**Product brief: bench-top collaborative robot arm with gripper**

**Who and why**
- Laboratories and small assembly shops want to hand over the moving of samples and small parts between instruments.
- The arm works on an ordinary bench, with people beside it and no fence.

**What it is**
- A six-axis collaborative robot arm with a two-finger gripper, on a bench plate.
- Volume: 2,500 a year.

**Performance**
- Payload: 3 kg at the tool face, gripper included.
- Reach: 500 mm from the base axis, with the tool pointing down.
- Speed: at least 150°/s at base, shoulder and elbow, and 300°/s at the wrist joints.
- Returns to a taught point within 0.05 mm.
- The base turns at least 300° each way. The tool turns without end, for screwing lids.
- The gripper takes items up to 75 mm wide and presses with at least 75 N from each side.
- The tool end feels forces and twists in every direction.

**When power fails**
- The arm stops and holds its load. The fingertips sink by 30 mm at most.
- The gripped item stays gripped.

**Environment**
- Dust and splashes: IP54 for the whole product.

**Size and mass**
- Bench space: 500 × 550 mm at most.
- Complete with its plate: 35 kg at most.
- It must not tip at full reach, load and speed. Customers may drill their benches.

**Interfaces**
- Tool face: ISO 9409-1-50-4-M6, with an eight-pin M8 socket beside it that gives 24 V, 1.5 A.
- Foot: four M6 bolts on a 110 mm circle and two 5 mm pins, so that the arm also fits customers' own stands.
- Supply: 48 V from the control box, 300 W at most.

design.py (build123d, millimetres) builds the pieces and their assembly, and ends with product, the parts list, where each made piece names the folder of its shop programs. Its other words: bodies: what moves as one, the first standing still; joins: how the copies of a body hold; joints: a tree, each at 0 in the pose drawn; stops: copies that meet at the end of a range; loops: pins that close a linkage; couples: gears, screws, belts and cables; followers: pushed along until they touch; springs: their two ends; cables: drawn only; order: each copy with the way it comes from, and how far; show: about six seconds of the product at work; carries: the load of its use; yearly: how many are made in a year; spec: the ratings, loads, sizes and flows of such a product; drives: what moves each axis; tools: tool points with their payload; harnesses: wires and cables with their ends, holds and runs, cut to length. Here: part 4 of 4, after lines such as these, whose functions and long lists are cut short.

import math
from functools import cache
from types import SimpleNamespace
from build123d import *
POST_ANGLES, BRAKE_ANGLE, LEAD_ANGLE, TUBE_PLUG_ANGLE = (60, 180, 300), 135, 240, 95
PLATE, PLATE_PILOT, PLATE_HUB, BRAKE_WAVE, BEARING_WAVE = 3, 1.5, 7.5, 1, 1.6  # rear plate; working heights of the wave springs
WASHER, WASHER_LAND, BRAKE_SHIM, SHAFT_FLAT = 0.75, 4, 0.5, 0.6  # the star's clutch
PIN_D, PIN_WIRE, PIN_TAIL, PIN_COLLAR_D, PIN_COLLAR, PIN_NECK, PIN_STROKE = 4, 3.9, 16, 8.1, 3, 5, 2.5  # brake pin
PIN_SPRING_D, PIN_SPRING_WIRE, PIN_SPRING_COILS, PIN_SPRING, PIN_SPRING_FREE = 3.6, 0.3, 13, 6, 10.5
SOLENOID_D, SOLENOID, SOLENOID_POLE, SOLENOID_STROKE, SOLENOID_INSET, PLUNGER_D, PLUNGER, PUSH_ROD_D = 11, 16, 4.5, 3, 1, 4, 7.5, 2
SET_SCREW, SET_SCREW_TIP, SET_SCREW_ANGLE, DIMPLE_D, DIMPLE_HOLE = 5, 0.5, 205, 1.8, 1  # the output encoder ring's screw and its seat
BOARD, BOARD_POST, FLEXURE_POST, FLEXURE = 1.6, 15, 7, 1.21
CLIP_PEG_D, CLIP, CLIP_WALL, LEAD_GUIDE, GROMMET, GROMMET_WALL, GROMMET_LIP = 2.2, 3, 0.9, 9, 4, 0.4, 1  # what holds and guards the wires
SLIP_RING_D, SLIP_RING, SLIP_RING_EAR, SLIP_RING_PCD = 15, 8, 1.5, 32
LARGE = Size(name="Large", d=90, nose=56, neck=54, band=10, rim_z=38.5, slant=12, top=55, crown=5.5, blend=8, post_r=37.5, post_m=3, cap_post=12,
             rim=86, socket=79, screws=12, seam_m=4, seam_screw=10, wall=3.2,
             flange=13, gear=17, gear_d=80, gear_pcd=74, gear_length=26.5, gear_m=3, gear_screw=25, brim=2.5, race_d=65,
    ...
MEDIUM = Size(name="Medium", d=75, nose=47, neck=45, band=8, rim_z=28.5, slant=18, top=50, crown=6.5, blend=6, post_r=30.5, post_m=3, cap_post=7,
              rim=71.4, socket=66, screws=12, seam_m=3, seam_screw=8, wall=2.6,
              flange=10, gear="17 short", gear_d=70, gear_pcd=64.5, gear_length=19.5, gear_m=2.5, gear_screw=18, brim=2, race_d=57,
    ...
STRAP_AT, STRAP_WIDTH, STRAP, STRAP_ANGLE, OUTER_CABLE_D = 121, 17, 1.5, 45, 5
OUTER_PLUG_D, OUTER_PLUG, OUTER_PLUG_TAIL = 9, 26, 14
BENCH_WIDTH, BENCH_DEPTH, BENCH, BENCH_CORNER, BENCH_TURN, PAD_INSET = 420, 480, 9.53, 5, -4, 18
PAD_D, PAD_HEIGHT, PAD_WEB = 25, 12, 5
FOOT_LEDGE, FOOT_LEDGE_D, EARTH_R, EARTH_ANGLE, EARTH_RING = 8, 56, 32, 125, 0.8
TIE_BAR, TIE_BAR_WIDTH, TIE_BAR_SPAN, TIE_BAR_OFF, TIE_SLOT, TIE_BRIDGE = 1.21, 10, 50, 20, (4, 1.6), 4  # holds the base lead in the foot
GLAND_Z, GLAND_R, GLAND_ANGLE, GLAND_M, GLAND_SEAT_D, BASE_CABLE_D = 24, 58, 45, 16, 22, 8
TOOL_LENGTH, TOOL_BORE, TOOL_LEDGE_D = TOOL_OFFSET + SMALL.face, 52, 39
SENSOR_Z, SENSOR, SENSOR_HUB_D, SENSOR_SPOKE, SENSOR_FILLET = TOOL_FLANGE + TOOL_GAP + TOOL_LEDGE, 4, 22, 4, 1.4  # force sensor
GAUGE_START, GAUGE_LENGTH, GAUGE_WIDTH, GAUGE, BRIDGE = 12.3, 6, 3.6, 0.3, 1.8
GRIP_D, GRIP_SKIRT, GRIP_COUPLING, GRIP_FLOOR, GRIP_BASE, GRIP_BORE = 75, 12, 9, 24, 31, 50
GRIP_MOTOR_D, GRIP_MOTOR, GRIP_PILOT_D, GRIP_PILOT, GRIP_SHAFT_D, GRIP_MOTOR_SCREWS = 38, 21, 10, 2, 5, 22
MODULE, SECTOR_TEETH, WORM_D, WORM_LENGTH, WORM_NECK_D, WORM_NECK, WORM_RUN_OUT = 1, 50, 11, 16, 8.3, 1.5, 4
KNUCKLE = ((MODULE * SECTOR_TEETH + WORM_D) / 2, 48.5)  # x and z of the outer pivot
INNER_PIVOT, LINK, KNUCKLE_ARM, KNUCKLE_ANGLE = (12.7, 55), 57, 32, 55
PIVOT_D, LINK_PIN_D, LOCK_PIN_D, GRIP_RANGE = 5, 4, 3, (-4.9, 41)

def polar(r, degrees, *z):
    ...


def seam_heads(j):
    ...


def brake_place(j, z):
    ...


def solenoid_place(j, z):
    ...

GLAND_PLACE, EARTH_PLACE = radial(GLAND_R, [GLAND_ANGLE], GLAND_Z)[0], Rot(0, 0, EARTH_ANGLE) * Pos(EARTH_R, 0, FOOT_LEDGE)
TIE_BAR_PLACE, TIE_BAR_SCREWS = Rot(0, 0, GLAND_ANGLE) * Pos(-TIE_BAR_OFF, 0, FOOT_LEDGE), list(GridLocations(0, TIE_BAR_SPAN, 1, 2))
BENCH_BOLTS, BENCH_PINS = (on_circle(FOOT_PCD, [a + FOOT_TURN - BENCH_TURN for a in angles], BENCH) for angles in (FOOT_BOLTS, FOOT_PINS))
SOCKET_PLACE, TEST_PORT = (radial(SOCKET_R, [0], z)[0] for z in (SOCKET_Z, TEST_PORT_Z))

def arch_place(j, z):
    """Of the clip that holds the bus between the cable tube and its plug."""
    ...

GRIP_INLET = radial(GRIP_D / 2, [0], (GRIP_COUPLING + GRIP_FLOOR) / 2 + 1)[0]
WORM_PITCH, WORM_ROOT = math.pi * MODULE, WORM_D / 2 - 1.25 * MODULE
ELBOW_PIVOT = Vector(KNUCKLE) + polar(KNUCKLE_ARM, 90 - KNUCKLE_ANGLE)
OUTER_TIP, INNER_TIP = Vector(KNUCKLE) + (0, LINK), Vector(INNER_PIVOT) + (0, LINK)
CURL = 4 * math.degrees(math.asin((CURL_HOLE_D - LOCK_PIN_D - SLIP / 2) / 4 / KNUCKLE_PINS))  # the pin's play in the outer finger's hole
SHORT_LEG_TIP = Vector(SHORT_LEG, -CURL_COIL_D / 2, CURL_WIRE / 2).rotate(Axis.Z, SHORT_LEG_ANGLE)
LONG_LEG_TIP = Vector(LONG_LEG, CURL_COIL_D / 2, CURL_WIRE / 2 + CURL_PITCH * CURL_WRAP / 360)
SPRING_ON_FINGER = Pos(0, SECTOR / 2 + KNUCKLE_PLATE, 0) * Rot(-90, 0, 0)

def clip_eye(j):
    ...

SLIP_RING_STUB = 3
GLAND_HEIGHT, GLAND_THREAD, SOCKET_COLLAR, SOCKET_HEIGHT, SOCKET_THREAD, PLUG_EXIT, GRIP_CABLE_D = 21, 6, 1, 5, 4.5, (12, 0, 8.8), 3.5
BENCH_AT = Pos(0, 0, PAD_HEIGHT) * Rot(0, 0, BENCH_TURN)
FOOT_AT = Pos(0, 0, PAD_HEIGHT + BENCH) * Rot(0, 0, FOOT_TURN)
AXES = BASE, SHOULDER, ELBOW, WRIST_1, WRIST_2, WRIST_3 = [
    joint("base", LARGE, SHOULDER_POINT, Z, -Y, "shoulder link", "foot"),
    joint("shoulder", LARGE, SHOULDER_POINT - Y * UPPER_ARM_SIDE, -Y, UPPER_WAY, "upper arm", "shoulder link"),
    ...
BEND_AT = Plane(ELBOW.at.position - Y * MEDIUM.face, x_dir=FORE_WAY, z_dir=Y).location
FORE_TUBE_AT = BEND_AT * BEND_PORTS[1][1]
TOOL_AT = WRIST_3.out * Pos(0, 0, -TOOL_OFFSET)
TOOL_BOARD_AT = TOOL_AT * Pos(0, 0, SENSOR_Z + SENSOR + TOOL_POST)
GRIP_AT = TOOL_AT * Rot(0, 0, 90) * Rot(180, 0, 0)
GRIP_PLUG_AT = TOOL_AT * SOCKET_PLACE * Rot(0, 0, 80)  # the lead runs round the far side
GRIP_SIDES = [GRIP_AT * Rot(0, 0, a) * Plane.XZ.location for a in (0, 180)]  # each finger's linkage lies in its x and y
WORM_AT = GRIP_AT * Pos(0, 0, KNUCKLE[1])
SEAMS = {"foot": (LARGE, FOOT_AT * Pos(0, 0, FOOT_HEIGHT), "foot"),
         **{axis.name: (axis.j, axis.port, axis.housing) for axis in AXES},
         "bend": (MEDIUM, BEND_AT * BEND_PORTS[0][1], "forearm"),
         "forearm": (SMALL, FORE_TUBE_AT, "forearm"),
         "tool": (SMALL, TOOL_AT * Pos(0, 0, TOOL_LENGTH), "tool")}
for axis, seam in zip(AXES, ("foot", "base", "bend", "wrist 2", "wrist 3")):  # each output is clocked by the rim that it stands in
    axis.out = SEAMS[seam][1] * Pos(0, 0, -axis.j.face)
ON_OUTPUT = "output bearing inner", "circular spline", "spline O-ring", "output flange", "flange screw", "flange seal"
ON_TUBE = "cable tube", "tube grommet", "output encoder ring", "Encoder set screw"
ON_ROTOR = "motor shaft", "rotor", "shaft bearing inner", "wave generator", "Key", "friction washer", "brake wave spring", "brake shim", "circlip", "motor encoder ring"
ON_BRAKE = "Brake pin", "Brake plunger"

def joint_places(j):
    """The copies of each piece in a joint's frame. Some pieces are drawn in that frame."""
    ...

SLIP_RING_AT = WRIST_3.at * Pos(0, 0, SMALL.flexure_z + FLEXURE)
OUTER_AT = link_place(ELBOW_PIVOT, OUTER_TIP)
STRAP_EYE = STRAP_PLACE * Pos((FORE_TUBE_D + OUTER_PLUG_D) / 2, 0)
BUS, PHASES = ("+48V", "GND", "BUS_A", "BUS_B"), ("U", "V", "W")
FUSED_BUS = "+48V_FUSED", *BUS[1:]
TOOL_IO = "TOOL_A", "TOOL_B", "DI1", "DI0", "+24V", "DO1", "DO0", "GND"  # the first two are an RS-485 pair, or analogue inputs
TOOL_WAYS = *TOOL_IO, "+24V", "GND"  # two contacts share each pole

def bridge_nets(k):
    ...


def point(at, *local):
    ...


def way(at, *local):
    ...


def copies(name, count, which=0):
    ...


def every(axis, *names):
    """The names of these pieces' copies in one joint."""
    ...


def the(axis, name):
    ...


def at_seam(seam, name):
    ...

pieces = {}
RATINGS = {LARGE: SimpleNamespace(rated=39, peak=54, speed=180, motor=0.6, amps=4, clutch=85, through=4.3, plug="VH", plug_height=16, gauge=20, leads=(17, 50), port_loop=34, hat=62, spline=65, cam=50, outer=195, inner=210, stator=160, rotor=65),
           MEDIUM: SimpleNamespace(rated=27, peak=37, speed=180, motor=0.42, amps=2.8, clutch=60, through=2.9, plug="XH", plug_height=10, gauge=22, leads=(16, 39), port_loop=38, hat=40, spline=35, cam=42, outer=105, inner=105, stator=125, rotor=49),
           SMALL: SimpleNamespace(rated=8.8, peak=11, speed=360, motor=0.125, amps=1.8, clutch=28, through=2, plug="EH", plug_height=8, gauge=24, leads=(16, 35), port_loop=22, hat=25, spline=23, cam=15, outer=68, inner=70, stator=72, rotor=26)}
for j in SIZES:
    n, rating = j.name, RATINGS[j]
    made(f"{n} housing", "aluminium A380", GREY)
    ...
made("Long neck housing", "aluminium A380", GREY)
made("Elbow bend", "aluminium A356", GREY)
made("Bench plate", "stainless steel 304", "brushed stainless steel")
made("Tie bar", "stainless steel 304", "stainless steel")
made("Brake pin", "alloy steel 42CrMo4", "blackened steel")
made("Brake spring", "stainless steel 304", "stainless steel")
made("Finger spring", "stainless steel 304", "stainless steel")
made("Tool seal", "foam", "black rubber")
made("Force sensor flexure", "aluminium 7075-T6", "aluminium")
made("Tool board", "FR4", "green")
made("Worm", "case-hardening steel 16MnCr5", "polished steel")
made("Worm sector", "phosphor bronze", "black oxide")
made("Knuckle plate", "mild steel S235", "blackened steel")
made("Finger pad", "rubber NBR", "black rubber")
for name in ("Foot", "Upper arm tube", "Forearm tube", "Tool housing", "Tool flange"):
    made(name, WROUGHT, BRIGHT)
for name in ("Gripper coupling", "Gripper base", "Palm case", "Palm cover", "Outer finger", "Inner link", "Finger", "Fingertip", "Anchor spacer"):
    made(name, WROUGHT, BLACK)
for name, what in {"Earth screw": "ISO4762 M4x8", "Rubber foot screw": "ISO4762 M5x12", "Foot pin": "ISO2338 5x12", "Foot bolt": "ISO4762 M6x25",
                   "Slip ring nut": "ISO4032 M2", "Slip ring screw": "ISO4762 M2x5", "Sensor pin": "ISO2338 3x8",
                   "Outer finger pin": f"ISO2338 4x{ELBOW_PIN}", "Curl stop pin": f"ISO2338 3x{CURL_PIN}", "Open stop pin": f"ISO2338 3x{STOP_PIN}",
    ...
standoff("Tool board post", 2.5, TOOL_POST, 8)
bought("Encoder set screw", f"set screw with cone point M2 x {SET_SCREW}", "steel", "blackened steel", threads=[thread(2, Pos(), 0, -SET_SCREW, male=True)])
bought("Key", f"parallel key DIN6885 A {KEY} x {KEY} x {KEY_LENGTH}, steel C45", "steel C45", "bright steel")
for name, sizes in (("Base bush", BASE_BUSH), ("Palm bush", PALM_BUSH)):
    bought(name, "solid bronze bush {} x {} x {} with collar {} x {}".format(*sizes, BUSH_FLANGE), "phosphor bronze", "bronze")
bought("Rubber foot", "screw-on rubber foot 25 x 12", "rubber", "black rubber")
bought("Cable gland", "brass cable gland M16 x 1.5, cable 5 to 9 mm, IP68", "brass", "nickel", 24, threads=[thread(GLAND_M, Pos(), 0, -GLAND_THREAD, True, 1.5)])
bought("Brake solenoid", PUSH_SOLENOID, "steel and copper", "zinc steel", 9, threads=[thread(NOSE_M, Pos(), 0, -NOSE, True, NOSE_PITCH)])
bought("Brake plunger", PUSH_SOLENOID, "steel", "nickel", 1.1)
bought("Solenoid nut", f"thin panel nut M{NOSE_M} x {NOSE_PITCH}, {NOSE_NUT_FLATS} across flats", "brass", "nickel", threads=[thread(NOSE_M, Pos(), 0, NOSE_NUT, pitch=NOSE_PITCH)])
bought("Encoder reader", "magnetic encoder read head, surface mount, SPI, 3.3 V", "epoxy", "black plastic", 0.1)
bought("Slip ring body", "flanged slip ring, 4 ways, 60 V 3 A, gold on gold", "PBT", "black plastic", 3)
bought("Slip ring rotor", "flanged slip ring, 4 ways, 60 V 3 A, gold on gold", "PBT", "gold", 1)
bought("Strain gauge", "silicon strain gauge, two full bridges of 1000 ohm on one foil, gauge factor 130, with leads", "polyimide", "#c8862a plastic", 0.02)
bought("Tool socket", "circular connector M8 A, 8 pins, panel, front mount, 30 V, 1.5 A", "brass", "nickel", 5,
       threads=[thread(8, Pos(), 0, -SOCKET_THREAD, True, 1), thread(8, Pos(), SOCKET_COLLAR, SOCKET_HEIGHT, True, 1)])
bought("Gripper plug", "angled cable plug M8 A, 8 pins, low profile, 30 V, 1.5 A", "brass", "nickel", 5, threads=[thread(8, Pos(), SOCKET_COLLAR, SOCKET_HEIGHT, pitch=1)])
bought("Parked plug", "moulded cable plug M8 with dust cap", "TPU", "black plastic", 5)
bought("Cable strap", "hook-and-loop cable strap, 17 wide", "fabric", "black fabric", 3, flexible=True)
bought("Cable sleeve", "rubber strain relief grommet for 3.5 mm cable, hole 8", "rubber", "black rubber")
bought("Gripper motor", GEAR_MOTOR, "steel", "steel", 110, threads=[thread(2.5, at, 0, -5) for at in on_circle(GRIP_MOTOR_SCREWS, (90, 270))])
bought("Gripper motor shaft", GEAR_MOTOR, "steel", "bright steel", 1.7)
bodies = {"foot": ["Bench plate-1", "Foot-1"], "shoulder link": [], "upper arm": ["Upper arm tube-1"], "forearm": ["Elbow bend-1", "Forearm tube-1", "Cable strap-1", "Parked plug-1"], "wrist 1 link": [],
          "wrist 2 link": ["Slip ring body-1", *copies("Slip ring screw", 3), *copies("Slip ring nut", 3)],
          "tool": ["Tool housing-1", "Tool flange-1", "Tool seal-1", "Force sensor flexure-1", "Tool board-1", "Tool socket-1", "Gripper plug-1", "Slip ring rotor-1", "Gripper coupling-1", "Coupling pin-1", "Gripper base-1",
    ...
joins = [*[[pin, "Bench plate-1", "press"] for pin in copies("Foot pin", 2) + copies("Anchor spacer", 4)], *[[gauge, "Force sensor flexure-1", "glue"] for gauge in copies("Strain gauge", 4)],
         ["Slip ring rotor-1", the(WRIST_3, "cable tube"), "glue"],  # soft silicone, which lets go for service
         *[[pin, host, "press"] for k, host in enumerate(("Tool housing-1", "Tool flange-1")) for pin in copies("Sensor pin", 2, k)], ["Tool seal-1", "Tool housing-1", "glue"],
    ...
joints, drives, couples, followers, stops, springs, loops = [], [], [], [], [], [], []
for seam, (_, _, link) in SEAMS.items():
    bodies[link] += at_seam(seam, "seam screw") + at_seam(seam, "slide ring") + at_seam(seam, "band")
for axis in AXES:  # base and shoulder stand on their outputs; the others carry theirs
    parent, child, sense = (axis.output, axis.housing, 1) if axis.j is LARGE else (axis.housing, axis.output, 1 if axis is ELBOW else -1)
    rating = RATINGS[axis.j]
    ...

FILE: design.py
for axis in AXES:
    j, rotor, brake, catch = axis.j, f"{axis.name} rotor", f"{axis.name} brake", f"{axis.name} brake pin"
    housing, pin, plunger, solenoid = every(axis, "housing", *ON_BRAKE, "Brake solenoid")
    bodies[axis.housing] += every(axis, *[name for name in joint_places(j) if name not in (*ON_OUTPUT, *ON_TUBE, *ON_ROTOR, *ON_BRAKE, "brake star")])
    bodies[axis.output] += every(axis, *ON_OUTPUT, *ON_TUBE)
    bodies[rotor], bodies[brake], bodies[catch] = every(axis, *ON_ROTOR), [plunger], [pin]
    # Retaining compound holds the front bearing, which locates the shaft, and the keyed wave generator against its thrust.
    joins.append([the(axis, "shaft bearing outer"), housing, "glue"])
    for name, host, how in (("stator", "housing", "glue"), ("shaft seal", "housing", "press"), ("rotor", "motor shaft", "glue"), ("shaft bearing inner", "motor shaft", "press"),
                            ("wave generator", "motor shaft", "glue"), ("motor encoder ring", "motor shaft", "glue"), ("flange seal", "output flange", "press"),
                            ("cable tube", "output flange", "glue"), ("tube bush", "flexure plate", "snap"),
                            ("Brake solenoid", "drive board", "solder"), ("Encoder reader", "drive board", "solder"), ("wire clip", "drive board", "snap"),
                            ("lead guide", "rear plate", "snap"), ("arch clip", "flexure plate", "snap"), ("tube grommet", "cable tube", "press"), ("gasket", "cap", "glue")):
        joins += [[copy, the(axis, host), how] for copy in every(axis, name)]
    joints.append({"name": rotor, "type": "hinge", "on": axis.housing, "moves": rotor, "at": point(axis.at), "axis": way(axis.at)})
    # The star turns with the shaft by friction only, and slips before the gear is overloaded.
    clutch, star = f"{axis.name} brake clutch", the(axis, "brake star")
    bodies[clutch] = [star]
    joints.append({"name": clutch, "type": "hinge", "on": rotor, "moves": clutch, "at": point(axis.at, 0, 0, j.brake_z + WASHER), "axis": way(axis.at), "holds_by": [every(axis, "friction washer")[1], star]})
    # The brake is drawn released: the solenoid holds the pin down. Without power the spring under it lifts the pin's collar between the star's spokes.
    # The plunger only touches the pin's end, so the housing alone takes the star's force.
    spring_at = axis.at * joint_places(j)["Brake spring"][0]
    for name, at, stroke in ((brake, axis.at * solenoid_place(j, j.board_z + BOARD + SOLENOID_POLE), SOLENOID_STROKE), (catch, axis.at * brake_place(j, j.deck - 4), PIN_STROKE)):
        joints.append({"name": name, "type": "slide", "on": axis.housing, "moves": name, "at": point(at), "axis": way(axis.at), "range": [0, stroke]})
    drives.append({"joint": brake, "by": [solenoid, plunger], "rated": 1.2, "peak": 1.2, "speed": 100})
    followers.append({"joint": catch, "between": [pin, plunger], "toward": 1})
    stops += [*[{"joint": brake, "at": end, "between": [plunger, solenoid]} for end in (0, SOLENOID_STROKE)], {"joint": catch, "at": PIN_STROKE, "between": [pin, solenoid]}]
    springs.append({"copy": the(axis, "Brake spring"), "from": [axis.housing, point(spring_at)], "to": [catch, point(spring_at, 0, 0, PIN_SPRING)]})

for k, (side, at) in enumerate(zip(("far", "near"), GRIP_SIDES)):
    knuckle, curl, link, finger = f"{side} knuckle", f"{side} outer finger", f"{side} inner link", f"{side} finger"
    sector, outer, inner, tip, pad, spring, *locks = (f"{name}-{k + 1}" for name in ("Worm sector", "Outer finger", "Inner link", "Fingertip", "Finger pad", "Finger spring",
                                                                                     "Lock pin", "Outer finger pin", "Curl stop pin"))
    plates, palm_pins, (outer_pin, inner_pin) = copies("Knuckle plate", 2, k), copies("Palm pin", 2, k), copies("Finger pin", 2, k)
    bodies |= {knuckle: [sector, *plates, *locks, spring], curl: [outer, outer_pin], link: [inner, *palm_pins, inner_pin], finger: [f"Finger-{k + 1}", tip, pad, *copies("Fingertip screw", 2, k)]}
    joins += [[locks[0], sector, "press"], *[[lock, plate, "press"] for lock in locks for plate in plates]]
    joins += [[outer_pin, outer, "press"], *[[pin, inner, "press"] for pin in (*palm_pins, inner_pin)], [pad, tip, "glue"]]
    for name, parent, pivot, sense, ends in ((knuckle, "tool", KNUCKLE, -1, GRIP_RANGE), (curl, knuckle, ELBOW_PIVOT, -1, (0, round(CURL, 1))),
                                             (link, "tool", INNER_PIVOT, -1, GRIP_RANGE), (finger, curl, OUTER_TIP, 1, GRIP_RANGE)):
        joints.append({"name": name, "type": "hinge", "on": parent, "moves": name, "at": point(at, *pivot), "axis": way(at, 0, 0, sense), "range": list(ends)})
    followers.append({"joint": curl, "between": [outer, locks[2]], "toward": -1})
    springs.append({"copy": spring, **{end: [body, point(at * OUTER_AT * SPRING_ON_FINGER, *leg)] for end, body, leg in (("from", knuckle, SHORT_LEG_TIP), ("to", curl, LONG_LEG_TIP))}})
    stops.append({"joint": knuckle, "at": GRIP_RANGE[1], "between": [plates[0], copies("Open stop pin", 2, k)[0]]})
    loops.append({"between": [finger, link], "at": point(at, *INNER_TIP), "axis": way(at)})
joints.append({"name": "worm", "type": "hinge", "on": "tool", "moves": "worm", "at": point(GRIP_AT, 0, 0, GRIP_BASE), "axis": way(WORM_AT)})
couples += [{"follows": "worm", "drive": "far knuckle", "ratio": -SECTOR_TEETH, "between": ["Worm-1", "Worm sector-1"]},
            {"follows": "near knuckle", "drive": "worm", "ratio": -1 / SECTOR_TEETH, "between": ["Worm sector-2", "Worm-1"]}]
# Worm and thrust collar pass on 39%. The two knuckles share the torque: each pad presses with 84 N at 1.25 A, and with 100 N at 1.5 A.
drives.append({"joint": "far knuckle", "by": ["Gripper motor-1", "Gripper motor shaft-1"], "rated": 9.6, "peak": 11.5, "speed": 54})


# ---------------------------------------------------------------- order of assembly
def put(names, direction=None, travel=40):
    names = [names] if isinstance(names, str) else names
    return {"put": names, "from": direction, "travel": travel} if direction else {"put": names}


def group(name, *steps):
    return {"group": name, "steps": list(steps)}


def joint_steps(axis):
    """A joint is built and tried on the bench as one unit, all but its cap and the clip for its neighbour's lead."""
    rear, front = way(axis.at), way(axis.at, 0, 0, -1)

    def each(direction, travel, *names):
        return [put(every(axis, name), direction, travel) for name in names if every(axis, name)]

    bearings = list(map(list, zip(every(axis, "shaft bearing inner"), every(axis, "shaft bearing outer"))))
    washers, readers = every(axis, "friction washer"), every(axis, "Encoder reader")
    grommets = [put(grommet, direction, 15) for grommet, direction in zip(every(axis, "tube grommet"), (front, rear))]
    slip_ring = [put(["Slip ring body-1", "Slip ring rotor-1"], rear), put(copies("Slip ring screw", 3), rear), put(copies("Slip ring nut", 3), front)] if axis is WRIST_3 else []
    return [group(f"{axis.name} shaft", put(the(axis, "motor shaft")), *each(rear, 60, "rotor"), put(bearings[0], front, 60), put(bearings[1], rear)),
            group(f"{axis.name} output", put(the(axis, "output flange")), *each(rear, 30, "flange seal", "cable tube"), *grommets),
            *[group(f"{axis.name} {seat}", put(the(axis, host)), *[put(seal, direction, 20) for seal, direction in zip(every(axis, f"{seat} O-ring"), (front, rear))])
              for seat, host in (("brim", "flexspline"), ("spline", "circular spline"))],  # grease keeps the O-rings in their grooves
            group(f"{axis.name} board", put(the(axis, "drive board")), put(readers[0], front), put(readers[1:], rear),
                  put(every(axis, "Brake solenoid", "Brake plunger"), rear, 30), *each(front, 20, "Solenoid nut")),
            group(f"{axis.name} flexure", put(the(axis, "flexure plate")), *each(rear, 40, "tube bush", "arch clip"), *slip_ring),
            group(f"{axis.name} joint", put(the(axis, "housing")), *each(rear, 90, "shaft seal", "stator"), put(f"@{axis.name} shaft", rear, 120),
                  *each(rear, 60, "bearing wave spring", "rear plate", "board post", "lead guide", "Brake spring", "Brake pin"), {"put": every(axis, "Key"), "path": [way(axis.at, 3, 0, 0), way(axis.at, 0, 0, -30)]},
                  put(f"@{axis.name} brim", front, 50), put(every(axis, "output bearing outer", "output bearing inner"), front, 50),
                  *each(front, 50, "gear screw"), put(f"@{axis.name} spline", front, 50), *each(front, 50, "wave generator"),
                  put(f"@{axis.name} output", front, 110), *each(front, 40, "flange screw"),
                  put(washers[0], rear, 50), *each(rear, 50, "brake star"), put(washers[1], rear, 50),
                  *each(rear, 60, "brake wave spring", "brake shim", "circlip", "motor encoder ring"), put(f"@{axis.name} board", rear, 50),
                  *each(rear, 40, "flexure post", "output encoder ring"), *each(way(axis.at, *polar(1, SET_SCREW_ANGLE, 0)), 45, "Encoder set screw"),
                  put(f"@{axis.name} flexure", rear), *each(rear, 40, "cap post"))]


def seam_steps(seam):
    j, at, _ = SEAMS[seam]
    return [*[put(screw, way(at * head), 20) for screw, head in zip(at_seam(seam, "seam screw"), seam_heads(j))],
            {"put": at_seam(seam, "slide ring"), "in_place": "wound"},
            {"put": at_seam(seam, "band"), "in_place": "wound"}]  # a closed ring: parked on the link beforehand, and now stretched over the seam


def clip_step(axis):
    """Once the bus plug has come up through the board's notch."""
    return put(the(axis, "wire clip"), way(axis.at), 30)


def cap_steps(axis):
    return [group(f"{axis.name} lid", put(the(axis, "cap")), put(the(axis, "gasket"), way(axis.at, 0, 0, -1))), put(f"@{axis.name} lid", way(axis.at)), put(every(axis, "cap screw"), way(axis.at), 20)]


def finger_steps(k):
    at = GRIP_SIDES[k]
    front, back, outward, inward, tipward = way(at), way(at, 0, 0, -1), way(at, 1, 0, 0), way(at, -1, 0, 0), way(at, 0, 1, 0)
    plates, palm_pins = copies("Knuckle plate", 2, k), copies("Palm pin", 2, k)
    aside = [group(f"knuckle {k + 1}", put(plates[1]), put([f"Lock pin-{k + 1}", f"Curl stop pin-{k + 1}"], front), put([f"Worm sector-{k + 1}", f"Outer finger-{k + 1}"], front), put(plates[0], front),
                   put(f"Finger spring-{k + 1}", way(at * OUTER_AT, -1, 0, 0)), put(f"Outer finger pin-{k + 1}", front)),
             group(f"finger {k + 1}", put(f"Finger-{k + 1}"), put(f"Fingertip-{k + 1}", inward), put(copies("Fingertip screw", 2, k), outward), put(f"Finger pad-{k + 1}", inward))]
    return aside, [put(f"Inner link-{k + 1}", tipward, 70), put(palm_pins[0], front), put(palm_pins[1], back),
                   put(f"@finger {k + 1}", tipward, 60), put(copies("Finger pin", 2, k), front)]


UPWARD, DOWNWARD, WRISTWARD, TIPWARD = [0, 0, 1], [0, 0, -1], way(TOOL_AT), way(GRIP_AT)
COVERWARD, CASEWARD = map(way, GRIP_SIDES)
order = [
    *[step for axis in AXES for step in joint_steps(axis)],
    group("force sensor", put("Force sensor flexure-1"), put(copies("Strain gauge", 4), WRISTWARD)),
    group("tool flange", put("Tool flange-1"), put(copies("Sensor pin", 2, 1), WRISTWARD)),
    # The socket goes in last, as its leads cross the bore that sensor and board go down.
    group("tool end", put("Tool housing-1"), put(copies("Sensor pin", 2), WRISTWARD), put("@force sensor", WRISTWARD),
          put(copies("Sensor rim screw", 4), WRISTWARD), put(copies("Tool board post", 4), WRISTWARD), put("Tool seal-1", TIPWARD), put("@tool flange", TIPWARD),
          put(copies("Sensor hub screw", 4), WRISTWARD), put("Tool board-1", WRISTWARD), put(copies("Tool board screw", 4), WRISTWARD), put(["Tool socket-1", "Test port screw-1"], way(TOOL_AT * SOCKET_PLACE))),
    group("gripper base", put("Gripper base-1"), put(["Base bush-1", *copies("Palm dowel", 2)], TIPWARD)),
    group("gripper drive", put(["Gripper motor-1", "Gripper motor shaft-1"]), put("@gripper base", TIPWARD, 60), put(copies("Gripper motor screw", 2), TIPWARD),
          put("Cable sleeve-1", way(GRIP_AT * GRIP_INLET))),
    *finger_steps(0)[0], *finger_steps(1)[0],
    group("palm cover", put("Palm cover-1"), put(copies("Open stop pin", 2), COVERWARD)),
    # The worm is screwed in between the two sectors; the case is then packed with grease and shut.
    group("palm", put("Palm case-1"), put("Palm bush-1", WRISTWARD, 50), put(copies("Open stop pin", 2, 1) + copies("Knuckle pin", 2), CASEWARD),
          put("@knuckle 1", COVERWARD), put("@knuckle 2", COVERWARD), put("Worm-1", WRISTWARD, 45) | {"lead": WORM_PITCH, "at": point(WORM_AT)},
          put("@palm cover", COVERWARD), put(copies("Palm cover screw", 4), COVERWARD)),
    group("gripper", put("@gripper drive"), put("@palm", TIPWARD), put(copies("Palm screw", 4), WRISTWARD), *finger_steps(0)[1], *finger_steps(1)[1]),
    # The base lead is plugged and tied through the foot's open underside, before the foot goes on the plate.
    group("pedestal", put("Foot-1"), put("Cable gland-1", way(FOOT_AT * GLAND_PLACE)), put("Tie bar-1", UPWARD, 110), put(copies("Tie bar screw", 2), UPWARD, 110),
          put("Earth screw-1", UPWARD, 110), put("@base joint", UPWARD), *seam_steps("foot")),
    put("Bench plate-1"), put(copies("Anchor spacer", 4), DOWNWARD), put(copies("Rubber foot", 4), DOWNWARD), put(copies("Rubber foot screw", 4), DOWNWARD), put(copies("Foot pin", 2), UPWARD),
    put("@pedestal", UPWARD), *[{"put": [bolt], "path": [[0, 0, 35], way(BENCH_AT, at.position.X, at.position.Y, 0)]} for bolt, at in zip(copies("Foot bolt", 4), BENCH_BOLTS)],
    put("@shoulder joint", way(BASE.port)), clip_step(BASE), *seam_steps("base"),
    put("Upper arm tube-1", way(SHOULDER.port)), *seam_steps("shoulder"),
    put("@elbow joint", way(SHOULDER.port)), clip_step(SHOULDER), clip_step(ELBOW), *seam_steps("elbow"),
    put("Elbow bend-1", way(BEND_AT)), *seam_steps("bend"),
    put("Forearm tube-1", way(FORE_TUBE_AT)), *seam_steps("forearm"),
    put("@wrist 1 joint", way(FORE_TUBE_AT)), clip_step(WRIST_1), *seam_steps("wrist 1"),
    put("@wrist 2 joint", way(WRIST_2.port, 0, 0, -1)), clip_step(WRIST_2), *seam_steps("wrist 2"),
    put("@wrist 3 joint", way(WRIST_3.port, 0, 0, -1)), clip_step(WRIST_3), *seam_steps("wrist 3"),
    put("@tool end", TIPWARD), *seam_steps("tool"),
    *[step for axis in AXES for step in cap_steps(axis)],
    put("Coupling pin-1", TIPWARD), put("Gripper coupling-1", TIPWARD), put(copies("Coupling screw", 4), TIPWARD),
    put("@gripper", TIPWARD), put(copies("Gripper base screw", 4), TIPWARD), put("Gripper plug-1", way(GRIP_PLUG_AT), 15),
    put("Parked plug-1", way(STRAP_EYE, 1, 0, 0)), {"put": ["Cable strap-1"], "in_place": "wound"},
]


# ---------------------------------------------------------------- wiring
# Supply: 48 V from the control box, which is left out, through its 6.3 A time-lag fuse. The box allows the arm 300 W, and of these 140 W to
#   wrists and tool. The earth core ends on a screw of its own in the foot.
# Stop: the button acts in the box. The drives halt the arm, the 48 V goes, and the springs set the six pins. If the 48 V fails in motion, each motor
#   feeds its own board, which brakes it and holds the pin off down to a quarter of full speed. The second processor has one line for the gate drivers
#   and another for the solenoid, so it too lets the motor brake first. Only if the joint doesn't slow does it drop the pin at speed, which star and pin bear.
# Bus: 48 V, ground and a twisted RS-485 pair pass from board to board. Each joint is built and tried with its own lead, which lies loose in the cable
#   tube between two grommets, is clipped at both ends of the stretch that twists, and plugs into the next joint. Wrist 3 has a slip ring.
#   Up to the elbow's board wires and contacts bear 9 A, its Nano-Fit inlet 6.5 A; beyond its 3 A time-lag fuse, 3 A.
# Each drive board: 48 V to its bridge (motor on J3) and to the brake solenoid (Q7 and Q8 in series); 12 V 0.6 A for the gate drivers; 3.3 V 0.09 A for
#   processor, bus and two encoder heads. A second processor, with its own 3.3 V, encoder head, two current amplifiers and bus port,
#   can cut gate drivers and solenoid.
# Tool board: a 1 A fuse; 24 V 1.5 A, switched and tripping at 1.7 A, RS-485 and four signals for the tool socket (J2); a step-down from 48 to 5 V,
#   and from it 3.3 V 0.15 A for processor, both bus ports, converter and the force sensor's eight bridges (J3 to J6).
# Gripper: 24 V 1.5 A and RS-485 from the tool socket to the motor's own controller, by its short lead.
OWN_PLUG = "each lead reaches only its own plug"


def plug(axis, ref, **more):
    return {"board": the(axis, "drive board"), "ref": ref, **more}


def tube_plug(axis):
    return plug(axis, "J2", fitted_in_place=True, keyed=OWN_PLUG)


def port_plug(axis, after):
    return plug(axis, "J1", after=after, keyed=OWN_PLUG)


def lead(copy, at, place, out, row):
    return {"on": copy, "by": "lead", "at": point(at, *place), "out": way(at, *out), "row": way(at, *row), "pitch": 1}


def tube_way(axis, length):
    """From the plug to the clip on the flexure plate, over to the axis, and down the cable tube."""
    j = axis.j
    return [17 if j is LARGE else 12, "arch", length, point(axis.at, *polar(j.flexure_r / 3, TUBE_PLUG_ANGLE, j.arch_z - 1)), point(axis.at, 0, 0, j.tube_top), point(axis.at, 0, 0, j.face)]


def arch_clip(axis):
    at = axis.at * arch_place(axis.j, axis.j.arch_z)
    return {"arch": {"by": the(axis, "arch clip"), "at": point(at), "along": way(at, 1, 0, 0)}}


def over_notch(axis, angle):
    """Up through the notch in the board's edge, and over to the plug beside it."""
    j = axis.j
    top = j.board_z + BOARD + RATINGS[j].plug_height
    return [point(axis.at, *polar(r, angle, z)) for r, z in ((j.way_r, j.board_z), (j.way_r + 0.5, top), ((j.way_r + j.plug_r) / 2, top + 5))]


def port_way(axis):
    """Through the port's window to the clip on the board, and from there over to the plug."""
    j, top = axis.j, axis.j.board_z + BOARD
    loop = [(j.way_r - 3, -3, top + 13), (j.port_plug[0] + 2, -10, top + 8)] if j is MEDIUM else [((j.way_r + j.port_plug[0]) / 2, 0.05 * j.d, top + RATINGS[j].plug_height + 4.5)]
    return [point(axis.at, j.r + 3, 0, 0.3 * j.r), point(axis.at, j.way_r + 2, clip_eye(j)[1], j.clip_z), axis.name, RATINGS[j].port_loop, *[point(axis.at, *p) for p in loop]]


def port_clip(axis):
    j, clip = axis.j, the(axis, "wire clip")
    return {axis.name: {"by": clip, "at": point(axis.at, *clip_eye(j), j.board_z + BOARD + CLIP / 2), "along": way(axis.at), "after": clip}}


def bus_wires(power, data, amps, start="a", nets=BUS, kind="silicone"):
    sizes = f"AWG{power} red", f"AWG{power} black", f"AWG{data} white", f"AWG{data} blue"
    return [[net, f"{start}.{pin}", f"b.{pin}", f"{size} {kind}", amps if pin < 3 else 0.06] for pin, (net, size) in enumerate(zip(nets, sizes), 1)]


def harness(name, after, start, end, via, wires, holds=None, cover="twisted"):
    return {"name": name, "after": after, "ends": {"a": start, "b": end}, "holds": holds or {}, "runs": [{"via": ["a", *via, "b"], **({"cover": cover} if cover else {})}], "wires": wires}


def joint_lead(name, axis, neighbour, length, wires, *via):
    """A joint's own lead of loose fine-stranded wires. Its far plug goes through the neighbour's port as their seam is closed."""
    # The two data wires are twisted together, but listed singly
    closed = f"@{max(axis, neighbour, key=AXES.index).name} joint"
    return harness(name, the(axis, "cap post"), tube_plug(axis), port_plug(neighbour, closed), [*tube_way(axis, length), *via, *port_way(neighbour)], wires,
                   arch_clip(axis) | port_clip(neighbour), cover=None)


def motor_leads(axis):
    j, rating = axis.j, RATINGS[axis.j]
    z = j.stack_z + j.stack + j.coil - 1.2
    start = lead(the(axis, "stator"), axis.at * Rot(0, 0, LEAD_ANGLE), (j.stator / 2 - 1.9, 0, z), (1, 0, 0), (0, 1, 0))
    wires = [[net, f"a.{pin}", f"b.{pin}", f"AWG{rating.gauge} {colour} PTFE", rating.amps] for pin, (net, colour) in enumerate(zip(PHASES, ("yellow", "orange", "brown")), 1)]
    guide = {"by": the(axis, "lead guide"), "at": point(axis.at, *polar(j.way_r, LEAD_ANGLE, j.deck + PLATE + LEAD_GUIDE / 2)), "along": way(axis.at), "after": the(axis, "lead guide")}
    return harness(f"{axis.name} motor", the(axis, "stator"), start, plug(axis, "J3", after=f"@{axis.name} board"),
                   [rating.leads[0], "guide", rating.leads[1], *over_notch(axis, LEAD_ANGLE)], wires, {"guide": guide})


def gauge_leads(k):
    at, top = TOOL_AT * Rot(0, 0, 90 * k), SENSOR_Z + SENSOR
    start = lead(f"Strain gauge-{k + 1}", at, (GAUGE_START + GAUGE_LENGTH - 0.4, 0, top + GAUGE / 2), (0, 0, 1), (0, 1, 0)) | {"pitch": 0.6}
    wires = [[net, f"a.{pin}", f"b.{pin}", f"AWG32 {colour} PTFE", 0.01] for pin, (net, colour) in enumerate(zip(bridge_nets(k), "red green white yellow blue black".split()), 1)]
    end = {"board": "Tool board-1", "ref": f"J{k + 3}", "keyed": OWN_PLUG}
    return harness(f"gauge {k + 1}", "Tool board screw-4", start, end, [26, point(at, 18.5, 0, top + 12), point(at, 18, 4, top + 17)], wires)


GLAND_AT, EARTH_AT, SOCKET_AT, INLET_AT, ON_BENCH = FOOT_AT * GLAND_PLACE, FOOT_AT * EARTH_PLACE, TOOL_AT * SOCKET_PLACE, GRIP_AT * GRIP_INLET, PAD_HEIGHT + BENCH
BASE_CORES = "red", "black", "white 0.34 mm2", "blue 0.34 mm2", "green-yellow"
INLINE_AT = FOOT_AT * Rot(0, 0, GLAND_ANGLE) * Pos(2, 0, FOOT_LEDGE + 4) * Rot(0, -90, 0)  # the plug pair at which the base joint parts from the foot
TIE_AT = FOOT_AT * TIE_BAR_PLACE * Pos(0, 0, TIE_BAR + LARGE.tube_bundle / 2)
TOOL_COLOURS = dict(zip(TOOL_IO, "white brown green yellow grey pink blue red".split()))
TOOL_AMPS = {net: 1.5 if net in ("+24V", "GND") else 0.1 for net in TOOL_IO}
harnesses = [
    {"name": "base cable", "after": "Earth screw-1",
     "ends": {"box": {"by": "open", "at": [55, 230, ON_BENCH + BASE_CABLE_D / 2], "out": way(GLAND_AT, 0, 0, -1)},
              "strip": {"by": "strip", "at": point(GLAND_AT, 0, 0, GLAND_HEIGHT / 2 - 27), "along": way(GLAND_AT, 0, 0, -1)},
              "b": {"by": "Mini-Fit 2x2", "at": point(INLINE_AT), "out": way(INLINE_AT, 0, 0, -1), "row": way(INLINE_AT, 0, 1, 0), "mates": "base lead.b", "fitted_in_place": True},
              "earth": {"on": "Earth screw-1", "by": "ring M4", "at": point(EARTH_AT), "out": way(EARTH_AT, -1, 0, 0), "row": UPWARD, "after": "Earth screw-1"}},
     "holds": {"gland": {"by": "Cable gland-1", "at": point(GLAND_AT, 0, 0, GLAND_HEIGHT / 2), "along": way(GLAND_AT)}},
     "runs": [["box", 175, "gland", 27, "strip"], ["strip", 55, "earth"], {"via": ["strip", 33, "b"], "cover": "twisted"}],
     "cables": [{"kind": "5x0.75 screened cable", "d": BASE_CABLE_D, "from": "box", "to": "strip",
                 "cores": [[net, str(pin), str(pin), colour, 6.3 if pin < 3 else 0.06] for pin, (net, colour) in enumerate(zip((*BUS, "PE"), BASE_CORES), 1)]}],
     "wires": [*bus_wires(18, 22, 6.3, "strip", kind="PTFE"), ["PE", "strip.5", "earth.1", "AWG18 green-yellow PTFE"]]},
    harness("base lead", the(BASE, "cap post"), tube_plug(BASE),
            {"by": "Mini-Fit 2x2", "at": point(INLINE_AT), "out": way(INLINE_AT), "row": way(INLINE_AT, 0, 1, 0), "mates": "base cable.b", "after": "@base joint"},
            [*tube_way(BASE, 232), point(TIE_AT, 3, 0, 40), point(TIE_AT, -13, 0, 13), "foot", 11.5], bus_wires(22, 22, 6.3),
            arch_clip(BASE) | {"foot": {"tie": "Tie bar-1", "at": point(TIE_AT), "along": way(TIE_AT, 1, 0, 0), "after": "@base joint"}}, cover=None),
    joint_lead("base to shoulder", SHOULDER, BASE, 180, bus_wires(22, 22, 6.3)),
    harness("shoulder to elbow", "@elbow joint", port_plug(SHOULDER, "@elbow joint"), port_plug(ELBOW, "@elbow joint") | {"amps": 6.5, "out": way(ELBOW.at, 0, -1, 0)},
            [*port_way(SHOULDER)[::-1], 249, *port_way(ELBOW)], bus_wires(22, 22, 4.3),
            port_clip(SHOULDER) | port_clip(ELBOW)),
    joint_lead("elbow to wrist 1", ELBOW, WRIST_1, 355, bus_wires(24, 28, 2.9, nets=(f"{FUSED_BUS[0]}>{BUS[0]}", *BUS[1:])), point(FORE_TUBE_AT)),
    joint_lead("wrist 1 to wrist 2", WRIST_1, WRIST_2, 160, bus_wires(26, 28, 2.9)),
    joint_lead("wrist 2 to wrist 3", WRIST_2, WRIST_3, 132, bus_wires(26, 28, 2.5)),
    harness("slip ring", "@wrist 3 joint", lead("Slip ring body-1", SLIP_RING_AT * Rot(0, 0, TUBE_PLUG_ANGLE), (SLIP_RING_D / 2, 0, SLIP_RING - 1.5), (1, 0, 0), (0, 1, 0)),
            plug(WRIST_3, "J2", keyed=OWN_PLUG), [17], bus_wires(26, 28, 0.9, kind="PTFE")),
    harness("tool bus", "@wrist 3 joint", lead("Slip ring rotor-1", SLIP_RING_AT, (0, 0, -SLIP_RING_STUB), (0, 0, -1), (0, 1, 0)), {"board": "Tool board-1", "ref": "J1", "fitted_in_place": True},
            [135, point(TOOL_AT, 0, 0, TOOL_LENGTH), *[point(TOOL_AT, x, y, TOOL_LENGTH - 4) for x, y in ((-7, -9), (0, -16), (5, -7))]], bus_wires(26, 28, 0.9, kind="PTFE")),
    harness("tool socket", "Tool socket-1", lead("Tool socket-1", SOCKET_AT, (0, 0, -SOCKET_THREAD), (0, 0, -1), (0, 1, 0)) | {"pitch": 0.7}, {"board": "Tool board-1", "ref": "J2", "fitted_in_place": True},
            [23, point(TOOL_BOARD_AT, 20, -1, 6), point(TOOL_BOARD_AT, 15.5, -1.5, 11.5)],
            [[net, f"a.{TOOL_IO.index(net) + 1}", f"b.{pin}", f"AWG30 {TOOL_COLOURS[net]} PTFE", TOOL_AMPS[net] / TOOL_WAYS.count(net)] for pin, net in enumerate(TOOL_WAYS, 1)]),
    {"name": "gripper lead",
     "ends": {"plug": {"on": "Tool socket-1", "drawn": "Gripper plug-1", "by": "M8 8", "at": point(GRIP_PLUG_AT, *PLUG_EXIT), "out": way(GRIP_PLUG_AT), "exit": way(GRIP_PLUG_AT, 1, 0, 0), "fitted_in_place": True},
              "motor": lead("Gripper motor-1", INLET_AT, (0, 0, (GRIP_MOTOR_D - GRIP_D) / 2), (0, 0, 1), (0, 1, 0))},
     "holds": {"sleeve": {"by": "Cable sleeve-1", "at": point(INLET_AT), "along": way(INLET_AT)}},
     "runs": [["plug", 108, point(TOOL_AT, 28, 42, 16), point(INLET_AT, 8, 0, 22), "sleeve", (GRIP_D - GRIP_MOTOR_D) / 2, "motor"]],
     "cables": [{"kind": "4x0.14 twisted pair flex cable", "d": GRIP_CABLE_D, "from": "plug", "to": "motor",
                 "cores": [[net, str(TOOL_IO.index(net) + 1), str(pin), TOOL_COLOURS[net], TOOL_AMPS[net]] for pin, net in enumerate(("+24V", "GND", *TOOL_IO[:2]), 1)]}]},
    *[gauge_leads(k) for k in range(4)],
    *[motor_leads(axis) for axis in AXES],
]

cables = [{"d": OUTER_CABLE_D, "finish": "black rubber", "through": [
    ["foot", [30, 232, ON_BENCH + OUTER_CABLE_D / 2], [-0.2, -1, 0]], ["foot", [-8, 100, 36], [-0.3, -1, 0.5]], ["shoulder link", [-33, 52, 170], [-0.2, -0.1, 1]],
    ["upper arm", [-58, 42, 270], [0, -0.1, 1]], ["upper arm", [-39, 30, 347], [0.35, -0.25, 1]], ["forearm", [45, -5, 454], [1, -0.2, 0.4]],
    ["forearm", point(STRAP_EYE, 0, 0, -OUTER_PLUG_TAIL), way(STRAP_EYE)]]}]

product = {
    "name": "Six-axis collaborative robot arm, 3 kg, with two-finger gripper",
    "yearly": 2500,
    "pieces": pieces, "bodies": bodies, "joins": joins, "joints": joints, "stops": stops, "loops": loops, "couples": couples, "followers": followers, "springs": springs, "drives": drives,
    "tools": [{"on": "Tool flange-1", "at": point(TOOL_AT), "payload_kg": 3}],  # the gripper counts toward it, which leaves 2.1 kg between the pads
    "carries": [{"on": ["Tool flange-1"], "newtons": 30}],
    "harnesses": harnesses, "cables": cables, "order": order,
    "show": [{"move": {"shoulder": 8, "elbow": 14, "wrist 1": -22}, "seconds": 0.8},
             {"move": {"base": -80, "wrist 3": 90}, "seconds": 1.2},
             {"move": {"shoulder": -16, "elbow": -8, "wrist 1": 24}, "seconds": 0.8},
             {"move": {"far knuckle": 40}, "seconds": 0.8},
             {"move": {"base": -30, "shoulder": 20, "elbow": 10, "wrist 1": -30, "wrist 2": -80, "wrist 3": 270}, "seconds": 1.3},
             {"move": {"base": 0, "shoulder": 0, "elbow": 0, "wrist 1": 0, "wrist 2": 0, "wrist 3": 360, "far knuckle": 0}, "seconds": 1.3}],
    # The arm's 11.2 kg, the gripper's 0.9 kg, and an estimate of 15.2 kg for the bench plate.
    # IP54 is the arm's rating. The gripper, whose gear case has running gaps of 0.3 at the knuckles, is IP40.
    "spec": {"grams": 27300, "volts": 48, "watts": 300, "ip": 54, "mates": [["Tool flange-1", "PCD 50"], ["Foot-1", "PCD 110"]],
             "loads": [*[{"joint": axis.name, "newton_metres": RATINGS[axis.j].peak} for axis in AXES],
                       *[{"on": pad, "newtons": 100, "way": way(side, 1, 0, 0)} for pad, side in zip(copies("Fingertip", 2), GRIP_SIDES)]]},
}
